**Background**

Press shops that form sheet-metal panels need them trimmed along curved edges in small, changing batches. They run their own cells and pay for their own repairs. We need a floor-standing six-axis robot arm that carries a fibre laser cutting head. Laser source, chiller and controller stand in cabinets of their own.

**Goals**

- Carry 16 kg, cutting head included, at 1.55 m from the base axis to the wrist centre.
- Bear wrist loads of 33 Nm on axes 4 and 5, and 15.7 Nm on axis 6.
- Turn the base ±180°, the forearm ±180°, the wrist tilt ±100° with the head fitted, and the tool ±360°.
- Reach 150°/s on axes 1 to 3, 360°/s on axes 4 and 5, and 450°/s on axis 6.
- Keep the trimmed edge within 0.5 mm of its line.
- Hold the nozzle's gap over sheet that lies up to 10 mm off its drawn place, either way.
- Cut with nitrogen at 20 bar and a 1 kW laser.
- Let the shop's own fitters change the head's protective window at the cell, take off the head as one unit, and replace any motor.

**Constraints**

- Mass: 388 kg with the head.
- Volume: 400 a year. Cost to make: about €15,000, without laser and controller.
- Existing floor plates have three M16 bolts: two 260 mm to each side and 210 mm behind the base axis, one 280 mm ahead. The rear two have 35 mm guide sleeves.
- Tool face to ISO 9409-1-50; QBH fibre plug; 400 V drives, with separate power and signal cables.
- Indoors, with metal dust and cutting spatter.
- The maker is a machine builder that turns, mills and cuts gears, and buys its castings. It can't finish gear flanks after hardening.

---

## What the trim line asks of each axis

The payload at full reach sets the shoulder, and the wrist loads set axes 4 to 6. "Limit" is the drive's current limit.

| Axis | Needed | Rated | Limit |
|---|---|---|---|
| 1 | acceleration only | 986 Nm | 1,800 Nm |
| 2 | about 830 Nm (estimate, whole moment at the shoulder) | 917 Nm | 1,800 Nm |
| 3 | 16 × 9.81 × 0.98 m = 154 Nm, plus the forearm's weight | 917 Nm | 1,100 Nm |
| 4 | 33 Nm | 63 Nm | 120 Nm |
| 5 | 33 Nm | 53 Nm | 85 Nm |
| 6 | 15.7 Nm | 32 Nm | 32 Nm |

## Design decisions

**1. The elbow is driven from the shoulder.** A motor at the elbow is the simple layout. Its 10 kg alone would add 10 × 9.81 × 0.705 = 69 Nm at the shoulder, and its gearbox more. Instead a 200 mm crank beside the shoulder pushes a tie rod, pinned 200 mm behind the elbow. Both heavy gearboxes then stay on the frame. The price is rod force at the ends of travel: at 65° the lever shrinks to 200 × cos 65° = 85 mm, so 1,100 Nm becomes 13 kN. The rod is weakest across its bearing eyes, where 13 kN / 640 mm² makes 20 MPa.

**2. The gears are our own spur trains.** Bought precision reducers for three axes of this torque would take too much of €15,000, and we cut gears already. Axes 1 to 3 use the same 9.5 Nm motor, 11-tooth pinion and 149-tooth first wheel. On axes 2 and 3 a 14/106 stage follows: 149/11 × 106/14 = 102.6, and 9.5 × 102.6 × 0.97² = 917 Nm. Axis 1 has 14/114, for 110.3 and 986 Nm.

**3. Play is shimmed out, since hard flanks can't be finished.** A large wheel quenched whole would warp and stay warped. The last wheels of axes 1 to 4 are hobbed from tempered 42CrMo4, and only their teeth are induction-hardened. Their flanks lean 0.6° along the axis, so moving the pinion 0.1 mm by its shims takes out 0.002 mm of play. Small pinions grow evenly, so they are case-hardened 16MnCr5.

**4. One crossed-roller bearing carries everything that turns.** It measures 210 × 380 × 40 mm. A tilting moment of 1 kNm becomes a couple of only 3.4 kN across its 295 mm mean diameter, and its middle stays open for cables. Two spaced bearings would make the base taller. A swinging dog between two polyurethane pads lets the base pass ±180° and stops it at ±181.3°.

**5. Iron for most of the load path, aluminium where weight counts.** Frame, lower arm, crank, rod, tube and wrist are ductile iron, which takes stops and blows. Foot and gearboxes are grey iron; polyurethane cushions the stops of axes 1 and 2. The upper-arm housing, motor covers and cable hood are cast A356, to serve the mass target. The lower arm is a closed box about 126 × 110 mm with 8 mm walls. At 1,800 Nm it bends at under 20 MPa, so stiffness and casting set the wall. Welded boxes would save patterns, but at 400 a year they cost more labour than castings.

**6. The wrist motors sit behind the elbow.** Three motors of 1.8 kg at the wrist would add 5.4 × 9.81 × 0.755 = 40 Nm at the elbow. Behind it they help to balance the forearm. Motor 4 turns the whole tube. Motors 5 and 6 turn two concentric shafts inside it, which drive bevel gears in the wrist. The axes are coupled, so the controller must correct for it.

**7. The head has its own height slide.** Following uneven sheet with the arm would move several heavy links for each ripple. A 50 W motor and ball screw move only the head, ±14 mm. It gives 400 N, against at most 8 × 9.81 = 78 N of weight. Slide and head come off the tool plate by four side screws, two of them behind the height sensor's amplifier, which is unscrewed first.

**8. The protective window sits in a drawer.** One thumb screw frees it. The gas pushes the window against the drawer's ceiling, over a 22 mm opening. At 20 bar the 5 mm silica bears 1.2 × 2 MPa × (11/5)² = 12 MPa. A threaded carrier moves the 75 mm collimating lens ±2 mm. With the 200 mm cutting lens, each millimetre shifts the focus by (200/75)² = 7 mm.

**9. Robot cables run inside, process lines outside.** The harness lies in the foot as a loose coil of about 1.4 m, so half a turn of the base spreads along it. It rises through the main bearing and climbs the lower arm under a hood. Fibre, gas and water stay outside, where they can be changed without opening the arm.

## Making

- Sand castings, milled or turned: foot, frame, gearboxes, arms, crank, rod, wrist and covers. They have 1.2 to 3° of draft on most walls, and 3 mm of stock on most machined faces.
- Turned and hobbed: spur wheels and pinion shafts. Their seats are ground true to the teeth.
- Crown wheels: teeth milled last, in steel bought at 450 HB.
- Laser-cut: sheet-steel plates, guards, gaskets and the slide's felt wiper.
- Turned or milled aluminium: most of the cutting head and slide.
- Sintered PA12 for the cable inlet; moulded PA6 for the cable sleeve.
- Bought: motors with brake, resolver and pinion, bearings, seals, ball guides, optics, sockets and screws.

## Assembly and repair

1. Press the axis 1 wheel into the main bearing, fit both to the frame, lower this onto the foot and screw it from below.
2. Fit the axis 1 shaft, its cover and motor, setting each mesh as it closes.
3. Build the side gearboxes on the bench. Press cones and cups home separately, so no force passes through rollers, and lower both shafts in together.
4. Mount the right gearbox and the lower arm. Slide on the left gearbox with the crank, and let it line up on the support bearing before tightening.
5. Build the upper arm, pin it at the elbow, and fit rod and wrist.
6. Draw in the harness, close the covers, fill oil and grease, set the zeros.
7. Screw on the tool plate, then slide and head as one unit.

A main motor comes off by four M8 screws and takes its pinion along. Its brake goes too, so on axes 2 and 3 the arm is propped and the gearbox drained first. The new motor is slid up to its wheel before tightening. The connector plate comes 200 mm out with its boards still plugged in.

## Check against the brief

- **Reach: met.** With the elbow at −60°, 100 + 1,450 = 1,550 mm.
- **Payload: to be tested.** The shoulder moment of 830 Nm is an estimate, against 917 Nm rated.
- **Wrist loads: met at rest**, with 63, 53 and 32 Nm. The margin is thin on axis 5, which also takes axis 6's reaction: 33 + 15.7 = 49 Nm at worst.
- **Travel: base, forearm and tool met by the bare arm**, at ±180°, ±200° and ±400°; **missed with the process lines connected**, which are long enough for work at the panel, not for every axis's full travel. They need more length and a sprung take-up, sized for the fibre's bend and twist; until then the controller must stop each axis before they pull. **Wrist tilt: missed on one side.** The bare wrist does ±120°, but with the head it must keep within −105° and +90°. A spacer behind the tool plate must hold the head clear of the forearm up to +100°; its length and its load on axis 5 have to be worked out.
- **Speed: to be tested.** At 150°/s motor 1 runs at 25 × 110.3 = 2,760 rpm, above the 2,010 rpm at which 9.5 Nm makes 2 kW. Motor 2 runs at 2,565 rpm, where 830 Nm takes 2.3 kW. The motor's torque curve must show that it bears this for as long as such moves last; if not, a larger motor is needed.
- **Edge within 0.5 mm: to be tested, and at risk.** Wheels out of round by 0.02 mm may give 0.16 mm of play at full reach, and axes 5 and 6 up to 0.2 mm. Ground flanks would do better. All play and the arm's bending still have to be summed at the nozzle; beyond 0.5 mm, the wheels must be bought with ground flanks, and the arm stiffened if its bending takes too large a share.
- **Height: travel met**, ±14 mm. Holding the gap is to be tested, as the unit that controls it stands outside the arm.
- **20 bar and 1 kW: to be tested.** The window's 12 MPa is a quarter of its strength.
- **Mass: missed.** The estimate is 438 kg with the head, 13% over, mostly iron. The two lifting eyes then carry 219 kg each, and a 55:45 share puts 241 kg on one. M12 eyes bear only 240 kg in a sling, so these are M16, good for 500 kg each. Raised bosses keep their 27 mm shanks almost 9 mm clear of the output wheels. To lose 50 kg at equal walls, 50 / (1 − 2.7/7.2) = 80 kg of iron must become A356, and more to offset what the other changes add; which castings stay stiff enough, and strong enough for stops, blows and the lifting eyes, has to be worked out.
- **Repairs: met** for window, head and main motors. **Wrist motors: to be tested.** Their cover must come off, and its screws also clamp the motor plate, so the oil joint may need resealing. **Height motor: to be tested**, as its ball screw has to leave the nut, which then loses its balls. A way to hold them, such as a mounting sleeve, must be found first.
- **Interfaces: met** for floor bolts, fibre plug, 400 V and separate cables. **Tool face: met.** Pilots, circle and dowel follow the standard, and so do four M6 at 90°; six at 60° wouldn't fit a tool drilled for four. The flange's driver holes, for the screws of the nose cap, stand 22.5° from screws and dowel. That leaves 4.5 mm of steel between holes, where 15° would leave 1.3 mm.
- **Dust and spatter: to be tested.**
- **Cost: not costed.** Own gears, castings, and one type of motor and first wheel for axes 1 to 3 serve it, but only a priced parts list can show whether €15,000 is kept.

One more point stays open: a few close dowel and rod fits may need selecting at assembly. A 10.015 mm dowel has 0.015 mm of room in its 10.03 mm hole, but two hole patterns, each true within 0.02 mm, can ask for 0.04 mm. Wider holes or closer positions must cure this, also for spare parts.

The model that follows doesn't have the longer process lines with their take-up, the spacer behind the tool plate, the lighter castings, the cure for the close dowel fits or a way to hold the height motor's balls. Its release waits for all of them.

design.py (build123d, millimetres) builds the pieces and their assembly, and ends with product, the parts list, where each made piece names the folder of its shop programs. Its other words: bodies: what moves as one, the first standing still; joins: how the copies of a body hold; joints: a tree, each at 0 in the pose drawn; stops: copies that meet at the end of a range; loops: pins that close a linkage; couples: gears, screws, belts and cables; followers: pushed along until they touch; cables: drawn only; order: each copy with the way it comes from, and how far; show: about six seconds of the product at work; stands: false if it is held, hung or bolted down; mounted: what a wall, door or bench holds; pushed: stays until it is moved on; yearly: how many are made in a year; spec: the ratings, loads, sizes and flows of such a product; drives: what moves each axis; tools: tool points with their payload; harnesses: wires and cables with their ends, holds and runs, cut to length; tolerances: datums, sizes and fits that matter, by piece. Part 1 of 6:

FILE: design.py
"""Six-axis parallel-link arm, 16 kg at 1.55 m, with a fibre laser cutting head on a height slide."""

from functools import cache
from math import acos, atan, atan2, cos, degrees, hypot, pi, radians, sin, tan
from typing import NamedTuple

from build123d import *


# ---------------------------------------------------------------- kinds of size


class Gear(NamedTuple):
    module: float
    teeth: int
    shift: float = 0
    wedge: float = 0  # degrees that each flank leans along the axis; positive, the teeth are thick at their high end
    thinned: float = 0.002  # off a tooth's thickness: half the play of a mesh that has been set
    toe: float = 0.76  # where a bevel gear's teeth begin, as a share of the cone distance

    @property
    def radius(self):
        return self.module * self.teeth / 2

    @property
    def tip(self):
        return self.module * (self.teeth + 2 + 2 * self.shift)

    @property
    def root(self):
        return self.tip - 4.5 * self.module


class Key(NamedTuple):
    width: float
    height: float
    length: float
    depth: float  # in the shaft


class Round(NamedTuple):
    """A turned body along z. Each step is (diameter, z where it begins), and a cone has its last diameter too."""
    outer: list
    end: float
    bore: list = []
    edge: float = 0.5


class Cut(NamedTuple):
    """A machined feature that opens toward a side, at a level on that axis. Spots are (x, y), (x, z) or (y, z)."""
    kind: str  # face, pocket, bore, seat, drill, spotface, ream, tap
    side: str
    level: float
    spots: list = [(0, 0)]
    d: float = 0
    depth: float = 0
    over: float = 0  # metal that stands above the level
    cored: float = 0  # the hole that is there before
    island: float = 0  # the boss that is left in the middle
    through: bool = False
    pitch: float = 0

    @property
    def floor(self):
        return self.level - self.depth * sum(SIDES[self.side])


SIDES = {"+X": (1, 0, 0), "-X": (-1, 0, 0), "+Y": (0, 1, 0), "-Y": (0, -1, 0), "+Z": (0, 0, 1), "-Z": (0, 0, -1)}
COARSE = {3: 0.5, 4: 0.7, 5: 0.8, 6: 1, 8: 1.25, 10: 1.5, 12: 1.75}
CENTRE = [(0, 0)]


def polar(radius, angle, about=(0, 0)):
    return about[0] + radius * cos(radians(angle)), about[1] + radius * sin(radians(angle))


def circle_of(count, d, start=0, about=(0, 0)):
    return [polar(d / 2, start + 360 * k / count, about) for k in range(count)]


def grid(us, vs):
    return [(u, v) for u in us for v in vs]


def oblong(u0, u1, v0, v1, r):
    """A rounded rectangle, as the four circles in its corners."""
    return [(u1 - r, v0 + r, r), (u1 - r, v1 - r, r), (u0 + r, v1 - r, r), (u0 + r, v0 + r, r)]


def inset(circles, by):
    return [(u, v, r - by) for u, v, r in circles]


def point(side, level, u=0, v=0):
    return {"X": (level, u, v), "Y": (u, level, v), "Z": (u, v, level)}[side[1]]


def spot(side, level=0, u=0, v=0):
    """A place whose z points toward that side."""
    return Plane(point(side, level, u, v), (0, 1, 0) if side[1] == "X" else (1, 0, 0), SIDES[side]).location


# ---------------------------------------------------------------- axes

SHOULDER_AHEAD, SHOULDER_HEIGHT = 100, 615
LOWER_LENGTH, TUBE_RISE, FOREARM, FLANGE_REACH = 705, 135, 755, 85
CRANK_LENGTH = 200
POSE_2, POSE_3, POSE_5 = -5, 11, -14
HEAD_AHEAD, STROKE = 126, 14  # stroke each way

RIGHT, LEFT, AHEAD, BACK = spot("-Y"), spot("+Y"), spot("+X"), spot("-X")
SHOULDER = Pos(SHOULDER_AHEAD, 0, SHOULDER_HEIGHT)
BOX_2, BOX_3 = SHOULDER * RIGHT, SHOULDER * LEFT
LOWER = SHOULDER * Rot(0, POSE_2, 0)
CRANK = SHOULDER * Rot(0, POSE_2 + POSE_3, 0)
ROD = CRANK * Pos(-CRANK_LENGTH, 0, 0) * Rot(0, -POSE_3, 0)
UPPER = LOWER * Pos(0, 0, LOWER_LENGTH) * Rot(0, POSE_3, 0)
HOUSING = UPPER * Pos(0, 0, TUBE_RISE)
TUBE = HOUSING * AHEAD
WRIST = HOUSING * Pos(FOREARM, 0, 0)
TILT = WRIST * Rot(0, POSE_5, 0)
TOOL = TILT * Pos(FLANGE_REACH, 0, 0)
HEAD = TOOL * Pos(HEAD_AHEAD, 0, 0)

DRAFT, STOCK, LEAD_IN = 2, 3, 0.5
PRESS, LIGHT_PRESS, SLIP = 0.04, 0.01, 0.04  # on and off a diameter; the light press is a bearing's, k5 and M6
PILOT = 0.2  # play of the foot's spigot in the main bearing; every pilot that sets a gear's centre is a light press
SHIM = 0.5  # ground to suit at assembly: sets the preload of a pair of taper roller bearings, or the mesh of a mitre gear
SHAFT_1_SHIM, MESH_SHIM, SMALL_MESH_SHIM = 2.5, 1.5, 1  # one behind each bearing of a countershaft, ground to suit: what one gains, the other loses
MOTOR_FLOAT = 0.3  # a motor's pilot hole is so much wider than its pilot
LARGE_DOWEL_HOLE, SMALL_DOWEL_HOLE = 10.03, 6.02  # stock reamers, for a piece that is pushed over several ISO 2338 m6 dowels at once
DOWEL_SLOT = SMALL_DOWEL_HOLE, 8, 9  # width, length and depth
CORD, GLAND_DEPTH, GLAND_WIDTH = 2, 1.5, 2.7  # O-rings: squeezed 25%, groove filled to 78%

# ---------------------------------------------------------------- gears, all

# Every mesh is set at assembly, until it has no play left at its tightest tooth:
#   last stages of axes 1 to 4: the teeth are wedges, and the countershaft's two shims move the pinion into them (0.002 of play for each 0.1)
#   pinions of motors 1 to 4: the motor is slid up to its wheel and then screwed down
#   bevel stages: the mesh spacer under the crown wheel; mitre gears: the shim behind each
# The spur pairs of axes 5 and 6 run on bored centres and keep 0.02 to 0.03, which their bevel stage divides by 4.
# No machine here finishes hard flanks, so no wheel of a last stage is quenched whole. The spur wheels are cut from tempered steel, and only their teeth are hardened,
# by induction, on a cold body that keeps them round within 0.02; their flanks bear 1000 MPa at rated torque against 1200 for life, and 1400 at the limit against 1900.
# The crown wheels are cut last, from steel that is sold at 45 HRC. The case-hardened pinions, solid and small, grow evenly, and the spur ones are hobbed thin by that much.
# Every seat on a hardened gear is ground true to its teeth
WEDGE, QUENCH_GROWTH = 0.6, 0.00075
MOTOR_PINION, FIRST_GEAR = Gear(1.25, 11, 0.4), Gear(1.25, 149, -0.4)
MAIN_PINION, MAIN_GEAR, GEAR_1 = Gear(2.5, 14, 0.3, WEDGE), Gear(2.5, 106, -0.3, -WEDGE), Gear(2.5, 114, -0.3, -WEDGE)
# The pinion of axis 1 overhangs its bearings. Its flanks fall away toward them, so that they bear over the whole face when the shaft bends.
LEAD_CORRECTION = 0.09  # degrees
PINION_1 = MAIN_PINION._replace(wedge=WEDGE - LEAD_CORRECTION, thinned=0.063)
SMALL_PINION = Gear(1, 12, 0.4)
FIRST_GEAR_4, GEAR_5, GEAR_6 = Gear(1, 84, -0.4), Gear(1, 108, -0.4, thinned=0.03), Gear(1, 96, -0.4, thinned=0.03)
PINION_4, GEAR_4 = Gear(1.5, 12, 0.3, -WEDGE), Gear(1.5, 88, -0.3, WEDGE)
SHAFT_PINION, WRIST_GEAR = Gear(1.5, 22, thinned=0.01), Gear(1.5, 26, thinned=0.01)
BEVEL_PINION, CROWN_GEAR, MITRE = Gear(2, 12, 0.3), Gear(2, 50, -0.3), Gear(2.25, 18, toe=0.67)
BEVEL_ADDENDUM, BEVEL_DEDENDUM = 0.8, 1  # stub teeth
CENTRES_1, MAIN_CENTRES = GEAR_1.radius + PINION_1.radius, MAIN_GEAR.radius + MAIN_PINION.radius
FIRST_CENTRES, WRIST_CENTRES = FIRST_GEAR.radius + MOTOR_PINION.radius, SHAFT_PINION.radius + WRIST_GEAR.radius
LARGE_KEY, LONG_KEY, SMALL_KEY = Key(8, 7, 18, 4), Key(4, 4, 20, 2.5), Key(4, 4, 8, 2.5)  # DIN 6885-1 A
LOW_KEY = Key(5, 3, 12, 1.9)  # DIN 6885-3 A, for the hollow shaft


def key_seat(key, shaft_d, z):
    width, _, length, depth = key
    return Cut("pocket", "+X", shaft_d / 2, [(0, z + way * (length - width) / 2, width / 2) for way in (-1, 1)], depth=depth, over=0.1)


def gland(side, level, spots, d, groove=False):
    """The room for an O-ring of this inner diameter: a step round a hole, or a groove in a face."""
    return Cut("bore", side, level, spots, d + 2 * GLAND_WIDTH, GLAND_DEPTH, island=d * groove, cored=max(d - 20, 0))


def dowel_slot(side, level, dowels):
    """A cover's first dowel enters a round hole. The second enters this slot, which points at the first: it holds the cover's angle, and leaves their distance free"""
    (width, length, depth), (first, second) = DOWEL_SLOT, dowels
    angle = degrees(atan2(first[1] - second[1], first[0] - second[0]))
    return Cut("pocket", side, level, [(*polar(way * (length - width) / 2, angle, second), width / 2) for way in (-1, 1)], depth=depth)


def sync_mark(side, level, u, v):
    """One of the two drilled dots that stand side by side when an axis is at its zero"""
    return {"sync mark": Cut("drill", side, level, [(u, v)], 3, 1, over=1)}


def tip_cone(gear, mate):
    """The toothed cone of a bevel blank and the cylinder behind it, with the apex at z = 0."""
    cone, rise = atan(gear.teeth / mate.teeth), gear.module * (BEVEL_ADDENDUM + gear.shift)
    d, z = 2 * (gear.radius + rise * cos(cone)), mate.radius - rise * sin(cone)
    return [(round(d * gear.toe, 1), round(z * gear.toe, 1), round(d, 1)), (round(d, 1), round(z, 1))]


# ---------------------------------------------------------------- foot

FOOT_RADIUS, FOOT_BACK, PAD_HEIGHT, FOOT_TOP, FOOT_CEILING = 238, -400, 48, 130, 110
REAR_BOLTS, FRONT_BOLT = [(-210, 260), (-210, -260)], (280, 0)
FOOT_BOX, FOOT_BOX_ROOM = oblong(FOOT_BACK - 6, -212, -215, 215, 34), oblong(FOOT_BACK + 12, -222, -205, 205, 24)
FOOT_TUNNEL, FOOT_ROOM_RADIUS = oblong(-300, -60, -190, 190, 20), 226
INNER_RING_BOLTS, OUTER_RING_BOLTS = circle_of(16, 247, 11.25), circle_of(16, 348, 9)  # the two hole circles of an RU297
FLOOR_BOSSES, FLOOR_LEVEL = circle_of(4, 420, 45)[::3] + grid([-150, -372], [-174, 174]), 8
FOOT_OPENING, REBATE, REBATE_LEVEL = [[(0, 0, FOOT_ROOM_RADIUS)], FOOT_TUNNEL, FOOT_BOX_ROOM], 5, 10
BOTTOM_THICKNESS, FOAM, GASKET, GASKET_FITTED = 3, 3, 1.5, 1.25  # the foam is squeezed to 2 when the plate meets its bosses
PLATE_SCREWS, PLATE_THICKNESS, GUARD_THICKNESS = grid([-168, -56, 56, 168], [18, 136]), 5, 3
FOOT_CLIP, FOOT_WINDOW = (-130, -117), oblong(-160, 160, 27, 127, 12)
MAIN_SLEEVE = Round([(340, 104)], 126, [(335, 104)])  # the main seal runs on it
# Axis 1 turns more than a full circle between its stops: the frame's lug swings a dog against either of two polyurethane pads, all three at one height.
# One pad stops the stretched arm with its load from full speed; the dog's heel bears in its socket before it loads the screw
DOG_SCREW, DOG_LENGTH, DOG_RADIUS, DOG_SWING, DOG_OVERRUN = (-368, 0), 145, 15, 14, 12
DOG_FLOOR, BOX_TOP, DOG_TOP, DOG_SHOULDER, DOG_SEAT = 143, 165, 175, 25, 5
STOP_PAD, STOP_PAD_LEVER, STOP_PAD_CORNER, STOP_WALL = (64, 45), 90, 6.5, 14
FRAME_LUG, FRAME_LUG_BOTTOM, LUG_WAY = [(190, 0, 28), (234, 0, 10)], DOG_FLOOR + 4, [(0, 0, 250)]


def beside_dog(circles, way):
    """Circles that are given along and across the dog, as it lies against the pad on one side."""
    return [(*polar(way * across, way * DOG_SWING + 90, polar(along, way * DOG_SWING, DOG_SCREW)), r) for along, across, r in circles[::way]]


DOG = [(*polar(length, 0, DOG_SCREW), DOG_RADIUS) for length in (0, DOG_LENGTH)]
DOG_POCKET = inset([DOG[0], *[(*polar(50, way * (DOG_SWING + DOG_OVERRUN), DOG_SCREW), DOG_RADIUS) for way in (-1, 1)]], -0.1)
STOP_PAD_SEAT = oblong(STOP_PAD_LEVER - STOP_PAD[0] / 2 + 0.2, STOP_PAD_LEVER + STOP_PAD[0] / 2 - 0.2, 30, DOG_RADIUS + STOP_PAD[1], STOP_PAD_CORNER)
STOP_RECESS, STOP_BOSS = (beside_dog(circles, -1) + beside_dog(circles, 1) for circles in ([(150, 33, 12), (55, 33, 12)], inset(STOP_PAD_SEAT[1:3], -STOP_WALL)))
EARTH_BAR, EARTH_BAR_LEVEL, EARTH_BAR_PITCH, BOTTOM_EARTH = (-172, -20), 72, 9, (-215, 70)
EARTH_BAR_SCREWS = grid([EARTH_BAR[0]], [EARTH_BAR[1] - 43, EARTH_BAR[1] + 43])
FOOT_CUTS = {
    "sole": Cut("face", "-Z", 0, over=STOCK),
    "bottom plate bosses": Cut("spotface", "-Z", 0, FLOOR_BOSSES, 30, FLOOR_LEVEL),
    "bottom plate screws": Cut("tap", "-Z", FLOOR_LEVEL, FLOOR_BOSSES, 5, 12),
    "clip boss": Cut("spotface", "-Z", 62, [FOOT_CLIP], 30, over=STOCK),
    "clip screw": Cut("tap", "-Z", 62, [FOOT_CLIP], 6, 14),
    "earth boss": Cut("pocket", "-Z", EARTH_BAR_LEVEL, [(*at, 12) for at in EARTH_BAR_SCREWS], over=STOCK + 1),
    "earth bar screws": Cut("tap", "-Z", EARTH_BAR_LEVEL, EARTH_BAR_SCREWS, 5, 12),
    "bearing screw seats": Cut("spotface", "-Z", FOOT_CEILING, INNER_RING_BOLTS, 26, over=STOCK),
    "guide sleeve seats": Cut("seat", "-Z", 0, REAR_BOLTS, 35, 20),
    "bearing face": Cut("bore", "+Z", FOOT_TOP + 4, CENTRE, 356, over=STOCK + 1, cored=48),
    "bearing spigot": Cut("bore", "+Z", FOOT_TOP + 4, CENTRE, 356, 4, island=210 - PILOT),
    "outer ring relief": Cut("bore", "+Z", FOOT_TOP, CENTRE, 356, 3, island=288),
    "wear sleeve seat": Cut("bore", "+Z", FOOT_TOP - 3, CENTRE, 384, 23, island=MAIN_SLEEVE.bore[0][0] + 2 * PRESS),
    "cable tube seat": Cut("seat", "+Z", FOOT_TOP + 4, CENTRE, 56, 30, cored=48),
    "bearing screws": Cut("drill", "+Z", FOOT_TOP, INNER_RING_BOLTS, 13.5, 22),
    "floor pads": Cut("spotface", "+Z", PAD_HEIGHT, [*REAR_BOLTS, FRONT_BOLT], 44, over=STOCK),
    "floor bolts": Cut("drill", "+Z", PAD_HEIGHT, [*REAR_BOLTS, FRONT_BOLT], 18.5, PAD_HEIGHT + 0.3),
    "oil groove": Cut("pocket", "+Z", FOOT_TOP + 4, [(0, 94, 5.5), (0, 148, 5.5)], depth=7),
    "dog pocket": Cut("pocket", "+Z", DOG_TOP, DOG_POCKET, depth=DOG_TOP - DOG_FLOOR, over=1),
    "stop floor": Cut("pocket", "+Z", DOG_FLOOR, STOP_RECESS, over=STOCK + 4),
    **{f"{hand} pad seat": Cut("pocket", "+Z", DOG_TOP, beside_dog(STOP_PAD_SEAT, way), depth=DOG_TOP - DOG_FLOOR, over=1) for hand, way in (("right", -1), ("left", 1))},
    "dog screw seat": Cut("spotface", "+Z", DOG_FLOOR, [DOG_SCREW], 16, DOG_SEAT),
    "dog screw": Cut("tap", "+Z", DOG_FLOOR - DOG_SEAT, [DOG_SCREW], 12, 20, through=True),
    **sync_mark("+Z", 99, 0, 208),
    "connector face": Cut("face", "-X", FOOT_BACK, over=6),
    "gate flat": Cut("pocket", "+Z", PAD_HEIGHT, oblong(FRONT_BOLT[0] + 37, FRONT_BOLT[0] + 61, -32, 32, 11), depth=PAD_HEIGHT + 0.5),
    "connector plate screws": Cut("tap", "-X", FOOT_BACK, PLATE_SCREWS, 5, 18),
}
CABLE_TUBE = Round([(56 + PRESS, 108), (60, FOOT_TOP + 4)], 230, [(48, 108)], 1)

# the connector plate and what it carries, in the plate's own x and y
PLATE = Plane((FOOT_BACK, 0, 0), (0, 1, 0), (1, 0, 0)).location * Pos(0, 0, -PLATE_THICKNESS - GASKET_FITTED)
PLATE_OUTLINE = oblong(-177, 177, 9, 145, 8)
POWER_SOCKET, SIGNAL_SOCKET, BATTERY, EARTH_STUD = (-92, 50), (0, 50), (0, 88), (-148, 50)
POWER_SOCKET_SCREWS = grid([POWER_SOCKET[0] - 41, POWER_SOCKET[0] + 41], [POWER_SOCKET[1] - 16, POWER_SOCKET[1] + 16])
POWER_CONTACTS = grid(range(-28, 29, 8), (-12, -4, 4, 12))
EARTH_CONTACTS = {"PE1": (31.5, 0), "PE2": (-31.5, 0)}  # the two ends of the socket's own earth, which makes first and breaks last
MEASURING_BOARD, MEASURING_AT = (116, 84), (96, 77)
BRAKE_BOARD, BRAKE_AT = (116, 42), (-92, 101)
BOARD_THICKNESS, BOARD_MARGIN, SPACER = 1.6, 5, 10
BUTTON_PITCH, BUTTON_ROW = 16, 9
BUTTONS = [(BRAKE_AT[0] + BUTTON_PITCH * (k - 2.5), BRAKE_AT[1] + BUTTON_ROW) for k in range(6)]
GUARD_SCREWS = grid([BRAKE_AT[0] - 24, BRAKE_AT[0] + 24], [BRAKE_AT[1] - 6])

# ---------------------------------------------------------------- frame and axis 1

SKIRT_RADIUS, SKIRT_BOTTOM, RING_TOP, FRAME_PARTING, DECK = 204, 108, FOOT_TOP + 40, 180, 232
CHAMBER_TOP = 215
TRAIN_ANGLE = 155
SHAFT_1_AT, MOTOR_1_AT = polar(CENTRES_1, TRAIN_ANGLE), polar(CENTRES_1 + FIRST_CENTRES, TRAIN_ANGLE)
LOW_BEARING, HIGH_BEARING = 221, 302  # of the axis 1 shaft: twice as far apart as its pinion overhangs
SUMP, SUMP_FLOOR, SUMP_TOP = [(*SHAFT_1_AT, 114), (*MOTOR_1_AT, 88)], 242, 269
SUMP_SCREWS = [polar(105, TRAIN_ANGLE + a, SHAFT_1_AT) for a in (85, 140, 220, 275)] + [polar(78, TRAIN_ANGLE + a, MOTOR_1_AT) for a in (-90, 0, 90)]
SUMP_DOWELS = [polar(105, TRAIN_ANGLE + a, SHAFT_1_AT) for a in (110, 250)]
CHEEK, CHEEK_TOP = 120, 365
CASE_BOLTS = grid([-80, -26, 28], [-329, -283])  # from axis 2
# The left case has one dowel, straight under the axis: it swings about this until the support bearing has lined it up with the right one, and is then screwed down
CASE_DOWELS = {"right": grid([-53, 1], [-306]), "left": [(1, -306)]}
TRUNK_SCREWS, TRUNK_PAD, TRUNK_FLANGE = circle_of(2, 100, TRAIN_ANGLE - 90), DECK - 1, 3
TRUNK_OUTLINE = [(*TRUNK_SCREWS[0], 10), (0, 0, 42), (*TRUNK_SCREWS[1], 10), (0, 0, 42)]
TRUNK_SLEEVE = Round([(43, 134, 45)], TRUNK_PAD + TRUNK_FLANGE, [(38, 134, 36.2), (36.2, 184, 38)])  # closes the cable tube, and takes the frame's turn down into the foot
FRAME_CLIP, SIDE_CLIP = (20, -108), (-120, -100)
# Oil stands at the level plug, 5 up the first wheel, with 0.2 L of air and a breather over it. It leaves by the plug in the skirt, and a groove in the foot
# leads the well inside the main bearing there. The bearing in the cover's tower runs in grease, between a lip seal and the tower's plug
LEVEL_PLUG, LEVEL_SEAT, DRAIN_PLUG, DRAIN_SEAT = [(MOTOR_1_AT[0], 258)], 197, [(0, FOOT_TOP - 2.5)], 201
FRAME_CUTS = {
    "skirt": Cut("face", "-Z", SKIRT_BOTTOM, over=STOCK),
    "main bearing seat": Cut("seat", "-Z", SKIRT_BOTTOM, CENTRE, 380 - LIGHT_PRESS, RING_TOP - SKIRT_BOTTOM, cored=290),
    "gate flat": Cut("pocket", "-Z", FRAME_PARTING, oblong(MOTOR_1_AT[0] - 113, MOTOR_1_AT[0] - 89, MOTOR_1_AT[1] - 36, MOTOR_1_AT[1] + 36, 11), depth=59),
    "pinion room": Cut("bore", "-Z", RING_TOP, [SHAFT_1_AT], 46, 46),
    "bearing screws": Cut("tap", "-Z", RING_TOP, OUTER_RING_BOLTS, 12, 21),
    "gear cover face": Cut("pocket", "+Z", SUMP_TOP, inset(SUMP, -1), over=STOCK + 1),
    "shaft bearing seat": Cut("seat", "+Z", SUMP_FLOOR, [SHAFT_1_AT], 62 - LIGHT_PRESS, SUMP_FLOOR - LOW_BEARING + SHAFT_1_SHIM),
    "cage relief": Cut("bore", "+Z", LOW_BEARING - SHAFT_1_SHIM, [SHAFT_1_AT], 54, 6),
    "gear cover screws": Cut("tap", "+Z", SUMP_TOP, SUMP_SCREWS, 8, 17),
    "gear cover dowels": Cut("ream", "+Z", SUMP_TOP, SUMP_DOWELS, 6, 10),
    "trunk sleeve pad": Cut("pocket", "+Z", TRUNK_PAD, inset(TRUNK_OUTLINE, -1), over=4),
    "tube seal seat": Cut("seat", "+Z", TRUNK_PAD, CENTRE, 75, 11, cored=66),
    "trunk sleeve screws": Cut("tap", "+Z", TRUNK_PAD, TRUNK_SCREWS, 5, 11.5),
    "cheek tops": Cut("face", "+Z", CHEEK_TOP, over=STOCK),
    "loop clip screw": Cut("tap", "+Z", CHEEK_TOP, [FRAME_CLIP], 6, 12),
    "side clip boss": Cut("spotface", "+Z", SUMP_TOP, [SIDE_CLIP], 30, over=STOCK + 1),
    "side clip screw": Cut("tap", "+Z", SUMP_TOP, [SIDE_CLIP], 6, 14),
    "level plug seat": Cut("spotface", "+Y", LEVEL_SEAT, LEVEL_PLUG, 16, over=STOCK),
    "level plug": Cut("tap", "+Y", LEVEL_SEAT, LEVEL_PLUG, 10, 8, pitch=1),
    "level way": Cut("drill", "+Y", LEVEL_SEAT, LEVEL_PLUG, 9, 32),
    "drain plug seat": Cut("spotface", "+Y", DRAIN_SEAT, DRAIN_PLUG, 16, over=STOCK),
    "drain plug": Cut("tap", "+Y", DRAIN_SEAT, DRAIN_PLUG, 10, 8, pitch=1),
    **sync_mark("+Y", 201, 0, 114),
}
for hand, side, level in (("right", "-Y", -CHEEK), ("left", "+Y", CHEEK)):
    FRAME_CUTS |= {
        f"{hand} cheek": Cut("pocket", side, level, oblong(-22, 172, 262, CHEEK_TOP + 12, 11), over=9),
        f"{hand} gearbox screws": Cut("tap", side, level, [(x + SHOULDER_AHEAD, z + SHOULDER_HEIGHT) for x, z in CASE_BOLTS], 12, 30, through=True),
        f"{hand} gearbox dowels": Cut("ream", side, level, [(x + SHOULDER_AHEAD, z + SHOULDER_HEIGHT) for x, z in CASE_DOWELS[hand]], 10, 15),
    }
MOTOR_BOLT_CIRCLE, MOTOR_PILOT, MOTOR_FLANGE, MOTOR_1_FACE = 145, 110, 14, SUMP_TOP + 13
TOWER_TOP, SUMP_CLIP, FILLER = 340, (-104, 124), [polar(68, TRAIN_ANGLE + 130, SHAFT_1_AT)]
SUMP_COVER_CUTS = {
    "joint face": Cut("face", "-Z", SUMP_TOP, over=STOCK),
    "bearing seat": Cut("seat", "-Z", SUMP_TOP, [SHAFT_1_AT], 52 - LIGHT_PRESS, HIGH_BEARING + 22 + SHAFT_1_SHIM - SUMP_TOP),
    "cage relief": Cut("bore", "-Z", HIGH_BEARING + 22 + SHAFT_1_SHIM, [SHAFT_1_AT], 44, 3),
    "dowels": Cut("ream", "-Z", SUMP_TOP, SUMP_DOWELS, 6, 16, through=True),
    "dowel slot": dowel_slot("-Z", SUMP_TOP, SUMP_DOWELS),
    "motor face": Cut("pocket", "+Z", MOTOR_1_FACE, [(*at, 12) for at in circle_of(4, 153, TRAIN_ANGLE + 45, MOTOR_1_AT)], over=8),
    "motor pilot": Cut("seat", "+Z", MOTOR_1_FACE - GLAND_DEPTH, [MOTOR_1_AT], MOTOR_PILOT + MOTOR_FLOAT, 3.5, over=GLAND_DEPTH),
    "motor seal": gland("+Z", MOTOR_1_FACE, [MOTOR_1_AT], MOTOR_PILOT),
    "pinion hole": Cut("bore", "+Z", MOTOR_1_FACE - 5, [MOTOR_1_AT], 40, 9),
    "motor screws": Cut("tap", "+Z", MOTOR_1_FACE, circle_of(4, MOTOR_BOLT_CIRCLE, TRAIN_ANGLE + 45, MOTOR_1_AT), 8, 13, through=True),
    "screw seats": Cut("spotface", "+Z", MOTOR_1_FACE, SUMP_SCREWS, 15, over=STOCK + 1),
    "screws": Cut("drill", "+Z", MOTOR_1_FACE, SUMP_SCREWS, 9, 14),
    "clip seat": Cut("pocket", "+Z", MOTOR_1_FACE, oblong(SUMP_CLIP[0] - 14, SUMP_CLIP[0] + 38, SUMP_CLIP[1] - 12, SUMP_CLIP[1] + 12, 11), over=STOCK),
    "clip screw": Cut("tap", "+Z", MOTOR_1_FACE, [SUMP_CLIP], 6, 13, through=True),
    "grease plug seat": Cut("spotface", "+Z", TOWER_TOP, [SHAFT_1_AT], 24, over=STOCK),
    "grease plug": Cut("tap", "+Z", TOWER_TOP, [SHAFT_1_AT], 16, 12, through=True, pitch=1.5),
    "filler seat": Cut("spotface", "+Z", MOTOR_1_FACE, FILLER, 24, over=STOCK),
    "filler": Cut("tap", "-Z", SUMP_TOP, FILLER, 16, 13, through=True, pitch=1.5),
}
WHEEL_1 = Round([(210 + LIGHT_PRESS, RING_TOP - 5), (264, RING_TOP), (GEAR_1.tip, 173)], 212, [(186, RING_TOP - 5)])
WHEEL_1_CUTS = {"bearing screws": Cut("tap", "-Z", RING_TOP, INNER_RING_BOLTS, 12, 23)}
# the shaft runs on from the roots of its pinion's teeth with no neck or shoulder: 120 MPa of bending at rated torque, 220 at the limit
SHAFT_1 = Round([(PINION_1.tip, 172.5), (30 + LIGHT_PRESS, 212.5), (28, 276), (25 + LIGHT_PRESS, HIGH_BEARING)], HIGH_BEARING + 22)
SHAFT_SLEEVE = Round([(36, 266)], HIGH_BEARING, [(30 + LIGHT_PRESS + SLIP, 266)])  # hardened and ground: the tower's seal runs on it
SHAFT_1_CUTS = {"key seat": key_seat(LARGE_KEY, 30, 256)}
FIRST_WHEEL = Round([(FIRST_GEAR.tip, 0), (42, 18)], 20, [(30 + LIGHT_PRESS - PRESS, 0)])

# ---------------------------------------------------------------- side gearboxes: x ahead, y up, z out from the middle plane

COUNTER_AT = polar(MAIN_CENTRES, 260)
MOTOR_AT = polar(FIRST_CENTRES, 170, COUNTER_AT)
CASE = [(0, 0, 165), (*MOTOR_AT, 88), (*COUNTER_AT, 118)]
CASE_FOOT = [(0, 0, 167), (*MOTOR_AT, 90), (-95, -327, 20), (40, -327, 20)]
CASE_HUB, CASE_BACK, CASE_FLOOR, CASE_PARTING, CASE_JOINT, CASE_RIM = 100, CHEEK - STOCK, 127, 142, 178, 21
COVER_RIM, COVER_CEILING, MOTOR_FACE, COVER_CROWN = 196, 194, 206, 230
COVER_SCREWS = [polar(154, a) for a in (-15, 15, 45, 75, 105, 135, 165)] + [(-173, -35), polar(77, 180, MOTOR_AT), (110, -120)] + [polar(107, a, COUNTER_AT) for a in (235, 275, 320)]
COVER_DOWELS = [polar(154, 60), polar(107, 297, COUNTER_AT)]
OIL_PLUGS, EYE_AT, EYE_SEAT = [(-120, 0), (30, -185)], (0, 155), 170
EYE_BOSS = [(12, 160, 12), (-12, 160, 12)]  # raises the lifting eye, so that its shank ends clear of the output wheel
COUNTER_BEARINGS = 111.5, 195
STOP_LUGS, STOP_LUG_RADIUS = [polar(150, a) for a in (-43.5, 198.5)], 17  # on the left case: the stops of axis 2
CASE_CUTS = {
    "joint face": Cut("face", "+Z", CASE_JOINT, over=STOCK),
    "output boss": Cut("bore", "+Z", 134, CENTRE, 160, over=STOCK + 1, cored=100),
    "output bearing seat": Cut("seat", "+Z", 134, CENTRE, 125 - LIGHT_PRESS, 22, cored=100),
    "seal seat": Cut("seat", "+Z", 112, CENTRE, 110, 13, cored=100),
    "counter bearing seat": Cut("seat", "+Z", CASE_FLOOR, [COUNTER_AT], 47 - LIGHT_PRESS, CASE_FLOOR - COUNTER_BEARINGS[0] + MESH_SHIM),
    "cage relief": Cut("bore", "+Z", COUNTER_BEARINGS[0] - MESH_SHIM, [COUNTER_AT], 40, 2),
    "cover screws": Cut("tap", "+Z", CASE_JOINT, COVER_SCREWS, 8, 17),
    "cover dowels": Cut("ream", "+Z", CASE_JOINT, COVER_DOWELS, 6, 10),
    "foot screw seats": Cut("spotface", "+Z", CASE_PARTING, CASE_BOLTS, 22, 1, over=1),
    "foot screws": Cut("drill", "+Z", CASE_PARTING - 1, CASE_BOLTS, 13.5, 25),
    "foot dowels": Cut("ream", "+Z", CASE_PARTING, CASE_DOWELS["right"], 10, 26, through=True),
    "gate flat": Cut("pocket", "+Z", CASE_PARTING, oblong(-120, 65, -369, -345, 11), depth=26),
    "foot pad": Cut("pocket", "-Z", CHEEK, oblong(-135, 80, -360, -246, 11), over=STOCK + 1),
    "hub face": Cut("face", "-Z", CASE_HUB, over=STOCK),
    "eye seat": Cut("spotface", "+Y", EYE_SEAT, [EYE_AT], 37, over=6),
    "eye thread": Cut("tap", "+Y", EYE_SEAT, [EYE_AT], 16, 28, through=True, pitch=2),
    **sync_mark("-Z", CASE_HUB, 64, 0),
}
LEFT_CASE_CUTS = CASE_CUTS | {"foot dowels": CASE_CUTS["foot dowels"]._replace(spots=CASE_DOWELS["left"])}
COVER_CUTS = {
    "joint face": Cut("face", "-Z", CASE_JOINT, over=STOCK),
    "output bearing seat": Cut("seat", "-Z", COVER_CEILING, CENTRE, 110 - LIGHT_PRESS, 22 + SHIM, cored=80),
    "counter bearing seat": Cut("seat", "-Z", COVER_CEILING, [COUNTER_AT], 47 - LIGHT_PRESS, 16.25 + MESH_SHIM),
    "cage relief": Cut("bore", "-Z", 211.5, [COUNTER_AT], 40, 2),
    "dowels": Cut("ream", "-Z", CASE_JOINT, COVER_DOWELS, 6, 19, through=True),
    "dowel slot": dowel_slot("-Z", CASE_JOINT, COVER_DOWELS),
    "motor face": Cut("pocket", "+Z", MOTOR_FACE, oblong(MOTOR_AT[0] - 80, MOTOR_AT[0] + 67, MOTOR_AT[1] - 80, MOTOR_AT[1] + 72, 12), over=16),
    "motor pilot": Cut("seat", "+Z", MOTOR_FACE - GLAND_DEPTH, [MOTOR_AT], MOTOR_PILOT + MOTOR_FLOAT, 3.5, over=GLAND_DEPTH),
    "motor seal": gland("+Z", MOTOR_FACE, [MOTOR_AT], MOTOR_PILOT),
    "pinion hole": Cut("bore", "+Z", MOTOR_FACE - 5, [MOTOR_AT], 40, 8),
    "motor screws": Cut("tap", "+Z", MOTOR_FACE, circle_of(4, MOTOR_BOLT_CIRCLE, 45, MOTOR_AT), 8, 15),
    "screw seats": Cut("spotface", "+Z", COVER_RIM, COVER_SCREWS, 15, 7, over=14),
    "screws": Cut("drill", "+Z", COVER_RIM - 7, COVER_SCREWS, 9, 12),
    "plug seats": Cut("spotface", "+Z", 203, OIL_PLUGS, 24, over=12),
    "oil plugs": Cut("tap", "+Z", 203, OIL_PLUGS, 16, 10, through=True, pitch=1.5),
}
SHAFT_END, ARM_BOLTS, WHEEL_BOLTS = 92, circle_of(8, 58, 22.5), circle_of(10, 112)
ARM_DOWELS = circle_of(4, 71)  # they bear the drive's limit without friction, at 160 MPa
OUTPUT_SHAFT = Round([(88 - SLIP, SHAFT_END), (90 + LIGHT_PRESS, 98), (100, 135), (132, 137), (88 + LIGHT_PRESS, 151), (86, 160), (80 + LIGHT_PRESS, 196)], 216)
OUTPUT_SHAFT_CUTS = {"arm screws": Cut("tap", "-Z", SHAFT_END, ARM_BOLTS, 12, 24), "arm dowels": Cut("ream", "-Z", SHAFT_END, ARM_DOWELS, 10, 15),
                     "wheel screws": Cut("tap", "-Z", 137, WHEEL_BOLTS, 10, 14, through=True)}
OUTPUT_WHEEL = Round([(MAIN_GEAR.tip, 130)], 170, [(240, 130), (136, 146), (88, 151), (240, 159)])
OUTPUT_WHEEL_CUTS = {"screws": Cut("drill", "+Z", 159, WHEEL_BOLTS, 11, 9)}
COUNTER_SHAFT = Round([(20 + LIGHT_PRESS, COUNTER_BEARINGS[0]), (26, COUNTER_BEARINGS[0] + 15.25), (MAIN_PINION.tip, 128), (30 + LIGHT_PRESS, 172), (26, 192),
                       (20 + LIGHT_PRESS, COUNTER_BEARINGS[1])], 210)
COUNTER_SHAFT_CUTS = {"key seat": key_seat(LARGE_KEY, 30, 182)}
MAIN_ROTOR = Round([(MOTOR_PINION.tip, -36), (15, -13), (24, -8), (63, 20.1)], 159.9)

# ---------------------------------------------------------------- lower arm, crank and tie rod

# rows: height, back, front, half width, corner radius
ARM_ROWS = [(0, -56, 78, 55, 14), (88, -45, 86, 55, 14), (176, -38, 88, 55, 14), (264, -38, 88, 55, 14), (352, -40, 87, 55, 14),
            (440, -41, 86, 55, 14), (528, -41, 84, 55, 14), (616, -40, 73, 55, 14), (700, -38, 40, 55, 14)]
ARM_WALL, ARM_HUB, ARM_HUB_AHEAD, ARM_HALF, ELBOW_BOSS, ARM_WEB = 8, 78, 12, 58, 48, -66
ARM_WINDOWS, BUFFER_FACE, BUFFER_AT = [(-2, 340), (-2, 470)], 76, (0, -4)  # core windows
# The stops. Axis 2: a soft ring on the arm's post meets the lugs of the left gear case.
# Axis 3: the crank's horn meets the buffer on the hub, and its pin boss the one on the arm's back
STOP_POST, STOP_RING = (20, 154), Round([(48, 97)], 113, [(28, 97)], 1)
BACK_BUFFER_FACE, BACK_BUFFER_AT, HORN = -34, (36, 181), polar(112, -88.5)
HOOD_SCREWS, ARM_CLIPS = [(12, 292), (12, 540)], [(-4, 215, -78), (-4, 575, -100)]
SUPPORT_PLAY, SUPPORT_FLOAT = 0.02, 2  # the support bearing's outer ring slides in its H7 seat, clear of the floor
# Each elbow bearing has a grease room of its own between a cap and a seal: grease goes in through the pin, passes the rollers and lifts the seal's lip
ELBOW_CORE, ELBOW_CAP, CORE_PLUG = 46, (52, 6.5), (47, 7)
ARM_CUTS = {
    "hub face": Cut("bore", "+Y", ARM_HALF, [(ARM_HUB_AHEAD, 0)], 172, over=STOCK + 1, cored=66),
    "left elbow face": Cut("bore", "+Y", ARM_HALF, [(0, LOWER_LENGTH)], 104, over=STOCK + 1, cored=30),
    "stop post": Cut("face", "+Y", STOP_RING.end, over=STOCK),
    "stop ring seat": Cut("bore", "+Y", STOP_RING.end, [STOP_POST], 70, 16, island=STOP_RING.bore[0][0] + 0.4),
    "support bearing seat": Cut("seat", "+Y", ARM_HALF, CENTRE, 110 + SUPPORT_PLAY, 16 + SUPPORT_FLOAT, cored=94),
    "root screw seats": Cut("spotface", "+Y", ARM_WEB, ARM_BOLTS, 20, over=STOCK),
    "left elbow seat": Cut("seat", "+Y", ARM_HALF, [(0, LOWER_LENGTH)], 62 - LIGHT_PRESS, 26 + SHIM, cored=44),
    "left cap seat": Cut("seat", "+Y", 32 - SHIM, [(0, LOWER_LENGTH)], ELBOW_CAP[0], 7, cored=44),
    "root face": Cut("bore", "-Y", -96, CENTRE, 130, over=STOCK + 1),
    "root pilot": Cut("seat", "-Y", -96, CENTRE, 88, 4),
    "root screws": Cut("drill", "-Y", -SHAFT_END, ARM_BOLTS, 13.5, 28),
    "root dowels": Cut("ream", "-Y", -SHAFT_END, ARM_DOWELS, LARGE_DOWEL_HOLE, 15),
    "right elbow face": Cut("bore", "-Y", -ARM_HALF, [(0, LOWER_LENGTH)], 104, over=STOCK + 1, cored=30),
    "right elbow seat": Cut("seat", "-Y", -ARM_HALF, [(0, LOWER_LENGTH)], 62 - LIGHT_PRESS, 26 + SHIM, cored=44),
    "right cap seat": Cut("seat", "-Y", SHIM - 32, [(0, LOWER_LENGTH)], ELBOW_CAP[0], 7, cored=44),
    "core plug seats": Cut("seat", "-Y", -ARM_ROWS[0][3], ARM_WINDOWS, CORE_PLUG[0], ARM_WALL + 1, cored=40),
    "hood bosses": Cut("spotface", "-Y", -ARM_HALF, HOOD_SCREWS, 30, over=STOCK + 1),
    "hood screws": Cut("tap", "-Y", -ARM_HALF, HOOD_SCREWS, 6, 12, through=True),
    **{f"clip boss {k}": Cut("spotface", "-Y", y, [(x, z)], 30, over=STOCK + 1) for k, (x, z, y) in enumerate(ARM_CLIPS, 1)},
    **{f"clip screw {k}": Cut("tap", "-Y", y, [(x, z)], 6, 14) for k, (x, z, y) in enumerate(ARM_CLIPS, 1)},
    "buffer pocket": Cut("pocket", "+X", BUFFER_FACE, oblong(-32.5, 32.5, BUFFER_AT[1] - 32.5, BUFFER_AT[1] + 32.5, 6.5), over=18),
    "buffer screw": Cut("tap", "+X", BUFFER_FACE, [BUFFER_AT], 8, 16),
    "back buffer seat": Cut("spotface", "-X", BACK_BUFFER_FACE, [BACK_BUFFER_AT], 32, over=6),
    "back buffer thread": Cut("tap", "-X", BACK_BUFFER_FACE, [BACK_BUFFER_AT], 8, 15),
    **sync_mark("+X", 56.5, -90, 0),
}
HOOD, HOOD_CROWN, HOOD_WALL, HOOD_LUG = [(-16, 296, 48), (-16, LOWER_LENGTH, 48)], -140, 4, 5
HOOD_CUTS = {
    "rim": Cut("face", "+Y", -ARM_HALF, over=STOCK),
    "ear relief": Cut("pocket", "+Y", -ARM_HALF, oblong(-80, 48, 590, 770, 11), depth=48),
    "cable outlet": Cut("pocket", "+Y", -106, oblong(-80, 48, 650, 770, 11), depth=23),
    "cable inlet": Cut("pocket", "+Y", -ARM_HALF, oblong(-44, -6, 236, 274, 11), depth=48),
    "screw seats": Cut("spotface", "-Y", -ARM_HALF - HOOD_LUG, HOOD_SCREWS, 12, over=STOCK),
    "screws": Cut("drill", "+Y", -ARM_HALF, HOOD_SCREWS, 6.6, HOOD_LUG + 3),
}
PIN_BOSS, ROD_HALF, ROD_EYE = 27, 19, 34
CRANK_CUTS = {
    "outer face": Cut("face", "+Y", 96, over=STOCK),
    "pilot": Cut("seat", "+Y", 96, CENTRE, 88, 4),
    "dowels": Cut("ream", "+Y", SHAFT_END, ARM_DOWELS, LARGE_DOWEL_HOLE, 15),
    "gate flat": Cut("pocket", "+Y", 93, oblong(56, 80, -30, 30, 11), depth=28),
    "pin screw seat": Cut("spotface", "+Y", 80, [(-CRANK_LENGTH, 0)], 20, over=16),
    "pin screw": Cut("drill", "+Y", 80, [(-CRANK_LENGTH, 0)], 13.5, 12),
    "pin boss": Cut("spotface", "-Y", PIN_BOSS, [(-CRANK_LENGTH, 0)], 62, over=STOCK + 1),
    "pin seat": Cut("seat", "-Y", PIN_BOSS, [(-CRANK_LENGTH, 0)], 30, 42),
    "hub face": Cut("bore", "-Y", 42, CENTRE, 104, over=STOCK + 1),
    "journal": Cut("bore", "-Y", 42, CENTRE, 124, 16, island=80 + LIGHT_PRESS),
    "shoulder": Cut("bore", "-Y", ARM_HALF, CENTRE, 132, 4, island=88),
    "screws": Cut("drill", "-Y", 42, ARM_BOLTS, 13.5, 51),
    **sync_mark("+X", 56, 86, 0),
}
ROD_ROWS = [(10, -20, 20, 15, 8), (181, -22, 22, 16, 8), (352, -24, 24, 17, 8), (524, -22, 22, 16, 8), (695, -20, 20, 15, 8)]
ROD_EYES = [(0, 0), (0, LOWER_LENGTH)]
ROD_CUTS = {
    "inner faces": Cut("face", "+Y", ROD_HALF, over=STOCK),
    "gate flat": Cut("pocket", "+Y", ROD_HALF, oblong(-26, 26, -58, 1.5 - ROD_EYE, 11), depth=2 * ROD_HALF + 1),
    "eyes": Cut("bore", "+Y", ROD_HALF, ROD_EYES, 44, 9),
    "outer faces": Cut("face", "-Y", -ROD_HALF, over=STOCK),
    "bearing seats": Cut("seat", "-Y", -ROD_HALF, ROD_EYES, 52 - LIGHT_PRESS, 30.5),
}
ROD_PIN = Round([(25, -24), (22.5, -14), (25 + LIGHT_PRESS, -11), (34, 11.5), (42, ROD_HALF + 2), (30 + PRESS, PIN_BOSS)], 65)  # its collar spreads the screw's pull over the lug's face
ROD_SPACER = Round([(32, -15.5)], -11.5, [(25.1, -15.5)], 0.2)  # spans the thread's relief, so that the whole nut is on thread
ROD_PIN_WASHER = Round([(37, 0)], 8, [(13, 0)], 0)  # spans the lug's bore under the full preload of its M12
ROD_PIN_CUTS = {"retaining screw": Cut("tap", "+Z", ROD_PIN.end, CENTRE, 12, 29)}
EAR_FACE, ELBOW_SCREWS = 92, circle_of(4, 58, 45)
ELBOW_PIN = Round([(35 + LIGHT_PRESS, 32), (45 - SLIP, 50), (72, EAR_FACE)], 101)
ELBOW_PIN_CUTS = {"screws": Cut("drill", "+Z", 101, ELBOW_SCREWS, 6.6, 10), "screw seats": Cut("spotface", "+Z", 101, ELBOW_SCREWS, 11, 4), "puller thread": Cut("tap", "+Z", 101, CENTRE, 12, 12),
                  "nipple seat": Cut("spotface", "+Z", 101, CENTRE, 10, 20), "grease way": Cut("drill", "+Z", 81, CENTRE, 6, 50)}

# ---------------------------------------------------------------- upper arm: x along the tube, from the elbow

HOUSING_FRONT, HOUSING_BACK, CHAMBER_FLOOR, BARREL_RADIUS = 135, -118, -54, 80
GEAR_HOUSING = [(64, -44, 38), (42, 57, 60), (-42, 57, 60), (-64, -44, 38)]
EAR = [(0, -TUBE_RISE, 52), (98, -112, 22), (132, 0, 6), (120, 16, 10), (-60, 16, 10), (-72, 0, 6)]
EAR_PAD, EAR_LEDGE = [(100, -108, 14), (128, 0, 6), (118, 10, 8), (92, 10, 8), (88, 0, 6)], [(100, -38, 12), (100, -10, 12), (-50, -10, 12), (-46, -38, 12)]
EAR_SCREWS, EAR_SCREW_SEAT = grid([-80, 80], [-85]), 122
LUG = [(-CRANK_LENGTH, -TUBE_RISE, 33), (-66, -88, 22)]
COUNTER_4_AT = (45, 60)
MOTOR_ANGLE = {4: 180, 5: 200, 6: -20}

WRIST_MOTORS = {4: polar(FIRST_GEAR_4.radius + SMALL_PINION.radius, MOTOR_ANGLE[4], COUNTER_4_AT),
                5: polar(GEAR_5.radius + SMALL_PINION.radius, MOTOR_ANGLE[5]), 6: polar(GEAR_6.radius + SMALL_PINION.radius, MOTOR_ANGLE[6])}
PINION_REACH = {4: 29, 5: 55, 6: 42}
WRIST_MOTOR_SCREWS = [s for at in WRIST_MOTORS.values() for s in circle_of(4, 70, 45, at)]
PLATE_BACK, SLEEVE_BACK, LID_BACK, WRIST_MOTOR_LENGTH = -132, -290, -318, 120
# The long shafts of motors 5 and 6 run in a bearing close behind the wheels. It centres the motor, whose pilot floats, before that is screwed down
CARRIED_MOTORS, PINION_BEARING = [WRIST_MOTORS[5], WRIST_MOTORS[6]], -111
PINION_CARRIER = Round([(52 + PRESS, HOUSING_BACK - 9), (35, HOUSING_BACK - 0.5)], -102.5, [(30, HOUSING_BACK - 9), (28 - LIGHT_PRESS, PINION_BEARING - 1), (25, PINION_BEARING + 7)], 0.3)
SLEEVE_SCREWS, PLATE_DOWELS = [(-71, 86), (-84, 26), (-44, -64), (44, -64), (84, 22), (-8, 99)], [(-76, -62), (76, -62)]
LID_SCREWS = [(-44, 97), (44, 97), (-82, -12), (82, -12), (0, -63)]
INLET_SCREWS, HOUSING_CLIP, HOUSING_POST = grid([-248, -198], [-26]), (-90, -32), [(-5, -38)]
HOUSING_CUTS = {
    "back face": Cut("pocket", "-X", HOUSING_BACK, inset(GEAR_HOUSING, -3), over=24),
    "rear bearing seat": Cut("seat", "-X", CHAMBER_FLOOR, CENTRE, 110 - LIGHT_PRESS, 18 + SHIM, cored=96),
    "counter bearing seat": Cut("seat", "-X", CHAMBER_FLOOR, [COUNTER_4_AT], 28 - LIGHT_PRESS, 8 + SMALL_MESH_SHIM),
    "motor plate screws": Cut("tap", "-X", HOUSING_BACK, SLEEVE_SCREWS, 6, 16),
    "motor plate dowels": Cut("ream", "-X", HOUSING_BACK, PLATE_DOWELS, 6, 10),
    "front face": Cut("face", "+X", HOUSING_FRONT, over=STOCK + 3),
    "seal seat": Cut("seat", "+X", HOUSING_FRONT, CENTRE, 130, 13, cored=96),
    "front bearing seat": Cut("seat", "+X", 122, CENTRE, 125 - LIGHT_PRESS, 24, cored=96),
    "ear screw seats": Cut("spotface", "+X", EAR_SCREW_SEAT, EAR_SCREWS, 18, over=6),
    "ear screws": Cut("tap", "+X", EAR_SCREW_SEAT, EAR_SCREWS, 8, 15),
    "lug face": Cut("spotface", "-Y", PIN_BOSS, [LUG[0][:2]], 46, over=6),
    "washer seat": Cut("spotface", "+Y", 66, [LUG[0][:2]], 42, over=6),
    "lug bore": Cut("seat", "+Y", 68, [LUG[0][:2]], 30, 43, over=4),
    "gate flat": Cut("pocket", "+Y", 103, oblong(-108, -62, -12, 24, 11), over=8),
    "oil plug": Cut("tap", "+Y", 103, [(-85, 6)], 16, 12, pitch=1.5),
    "oil way": Cut("drill", "+Y", 103, [(-85, 6)], 14.5, 28),
    "clip seat": Cut("pocket", "-Y", -101, oblong(-104, -76, -72, -18, 11), over=4),
    "clip screw": Cut("tap", "-Y", -101, [HOUSING_CLIP], 6, 11),
    "post seat": Cut("spotface", "-Y", -99.5, HOUSING_POST, 18, over=STOCK),
    "post": Cut("tap", "-Y", -99.5, HOUSING_POST, 6, 12),
    **sync_mark("+X", HOUSING_FRONT, 70, 0),
}
for hand, side, level in (("right", "-Y", -EAR_FACE), ("left", "+Y", EAR_FACE)):
    HOUSING_CUTS |= {
        f"{hand} ear face": Cut("bore", side, level, [EAR[0][:2]], 76, over=6),
        f"{hand} ear bore": Cut("seat", side, level, [EAR[0][:2]], 45, 31),
        f"{hand} pin screws": Cut("tap", side, level, [(x, z - TUBE_RISE) for x, z in ELBOW_SCREWS], 6, 14),
    }
MOTOR_PLATE_CUTS = {
    "centre bearing seat": Cut("seat", "+X", HOUSING_BACK, CENTRE, 28 - LIGHT_PRESS, 8),
    "shaft relief": Cut("bore", "+X", HOUSING_BACK - 8, CENTRE, 23, 1),
    "counter bearing seat": Cut("seat", "+X", HOUSING_BACK, [COUNTER_4_AT], 28 - LIGHT_PRESS, 8 + SMALL_MESH_SHIM),
    "carrier seats": Cut("seat", "+X", HOUSING_BACK, CARRIED_MOTORS, 52, 9),
    "motor pilots": Cut("seat", "+X", HOUSING_BACK, list(WRIST_MOTORS.values()), 50 + MOTOR_FLOAT, 14.5),
    "screws": Cut("drill", "+X", HOUSING_BACK, SLEEVE_SCREWS, 6.6, 15),
    "dowels": Cut("ream", "+X", HOUSING_BACK, PLATE_DOWELS, 6, 14, through=True),
    "dowel slot": dowel_slot("+X", HOUSING_BACK, PLATE_DOWELS),
    "motor seals": gland("-X", PLATE_BACK, list(WRIST_MOTORS.values()), 50),
    "motor screws": Cut("tap", "-X", PLATE_BACK, WRIST_MOTOR_SCREWS, 5, 14, through=True),
}
SLEEVE_WALL, SLEEVE_LUG, SLEEVE_WINDOW = 4, 8, oblong(-260, -200, -63, -36, 11)
SLEEVE_RIBS = [(GEAR_HOUSING[1], (20, 45, 70)), (GEAR_HOUSING[2], (110, 135, 160))]
HOUSING_RIBS = [(GEAR_HOUSING[1], (52, 76)), (GEAR_HOUSING[2], (104, 128))]
SLEEVE_CUTS = {
    "front face": Cut("face", "+X", PLATE_BACK, over=STOCK),
    "screws": Cut("drill", "+X", PLATE_BACK, SLEEVE_SCREWS, 6.6, SLEEVE_LUG + 1),
    "back face": Cut("face", "-X", SLEEVE_BACK, over=STOCK),
    "lid screws": Cut("tap", "-X", SLEEVE_BACK, LID_SCREWS, 5, 14, through=True),
    "inlet screws": Cut("tap", "-Y", -99, INLET_SCREWS, 4, 14, through=True),
}
LID_CUTS = {
    "rim": Cut("face", "+X", SLEEVE_BACK, over=STOCK),
    "screws": Cut("drill", "+X", SLEEVE_BACK, LID_SCREWS, 5.5, 11),
    "screw seats": Cut("spotface", "-X", LID_BACK, LID_SCREWS, 10, 18),
}
INLET_BACK, INLET_FRONT, INLET_BOTTOM, INLET_OUT, INLET_MOUTH = -264, -180, -130, -132, (-114, -52)
WRIST_JOINT = -120
TUBE_END, WRIST_BOLTS, WRIST_DOWEL = FOREARM + WRIST_JOINT, grid([-16, 16], [-48, 48]), [(0, 36)]
TUBE_SLEEVE = Round([(110, 122)], 138, [(105, 122)])  # the tube seal runs on it
ARM_TUBE = Round([(80 + LIGHT_PRESS, -56), (86, -34), (90 + LIGHT_PRESS, 96), (105 + 2 * PRESS, 121), (126, 138), (126, 600, 134), (134, 612), (124 + LIGHT_PRESS, TUBE_END - 3)], TUBE_END,
                 [(50, -56), (44, -48), (44, -30, 66), (66, -10), (66, 140, 114), (114, 160), (114, 590, 30), (30, 606), (35, TUBE_END - 20), (42 - LIGHT_PRESS, TUBE_END - 12)])
TUBE_BOLTS = circle_of(8, 65)
ARM_TUBE_CUTS = {"wheel screws": Cut("tap", "-Z", -56, TUBE_BOLTS, 6, 16), "wrist screws": Cut("tap", "+Z", TUBE_END, WRIST_BOLTS, 8, 18), "wrist dowel": Cut("drill", "+Z", TUBE_END, WRIST_DOWEL, 6, 10),
                 **sync_mark("+X", 63, 0, 143)}
WHEEL_4 = Round([(GEAR_4.tip, -74), (90, -58), (50 + LIGHT_PRESS, -56)], -50, [(42 - LIGHT_PRESS, -74), (35, -62), (28, -53)])
WHEEL_4_CUTS = {"screws": Cut("drill", "-Z", -74, TUBE_BOLTS, 6.6, 19), "screw seats": Cut("spotface", "-Z", -74, TUBE_BOLTS, 11, 6)}
COUNTER_4 = Round([(12 + LIGHT_PRESS, -126), (15, -103), (PINION_4.tip, -75), (15, -57), (12 + LIGHT_PRESS, CHAMBER_FLOOR)], -46, edge=0.3)
COUNTER_4_CUTS = {"key seat": key_seat(SMALL_KEY, 12, -110)}
FIRST_WHEEL_4 = Round([(24, -117), (FIRST_GEAR_4.tip, -113)], -103, [(12 + LIGHT_PRESS - PRESS, -117)])
HUB_6, WRIST_HUB = 21, 24  # case-hardened hubs, with a tough core left over their keyways
WHEEL_5 = Round([(GEAR_5.tip, -88), (28, -78)], -74, [(20, -88)])
WHEEL_6 = Round([(HUB_6, -118), (GEAR_6.tip, -101)], -91, [(12, -118), (24, -94)])
OUTER_SHAFT = Round([(20 + LIGHT_PRESS, -92), (22, -62), (20 + LIGHT_PRESS, TUBE_END - 12)], TUBE_END + 16, [(16, -92), (14, -88.5)], 0.2)
OUTER_SHAFT_CUTS = {"rear key seat": key_seat(LOW_KEY, 20, -81), "front key seat": key_seat(LOW_KEY, 20, TUBE_END + 8)}
INNER_SHAFT = Round([(12 + LIGHT_PRESS, -126)], TUBE_END + 48)  # on its own bearings at both ends, 1 clear of the outer shaft
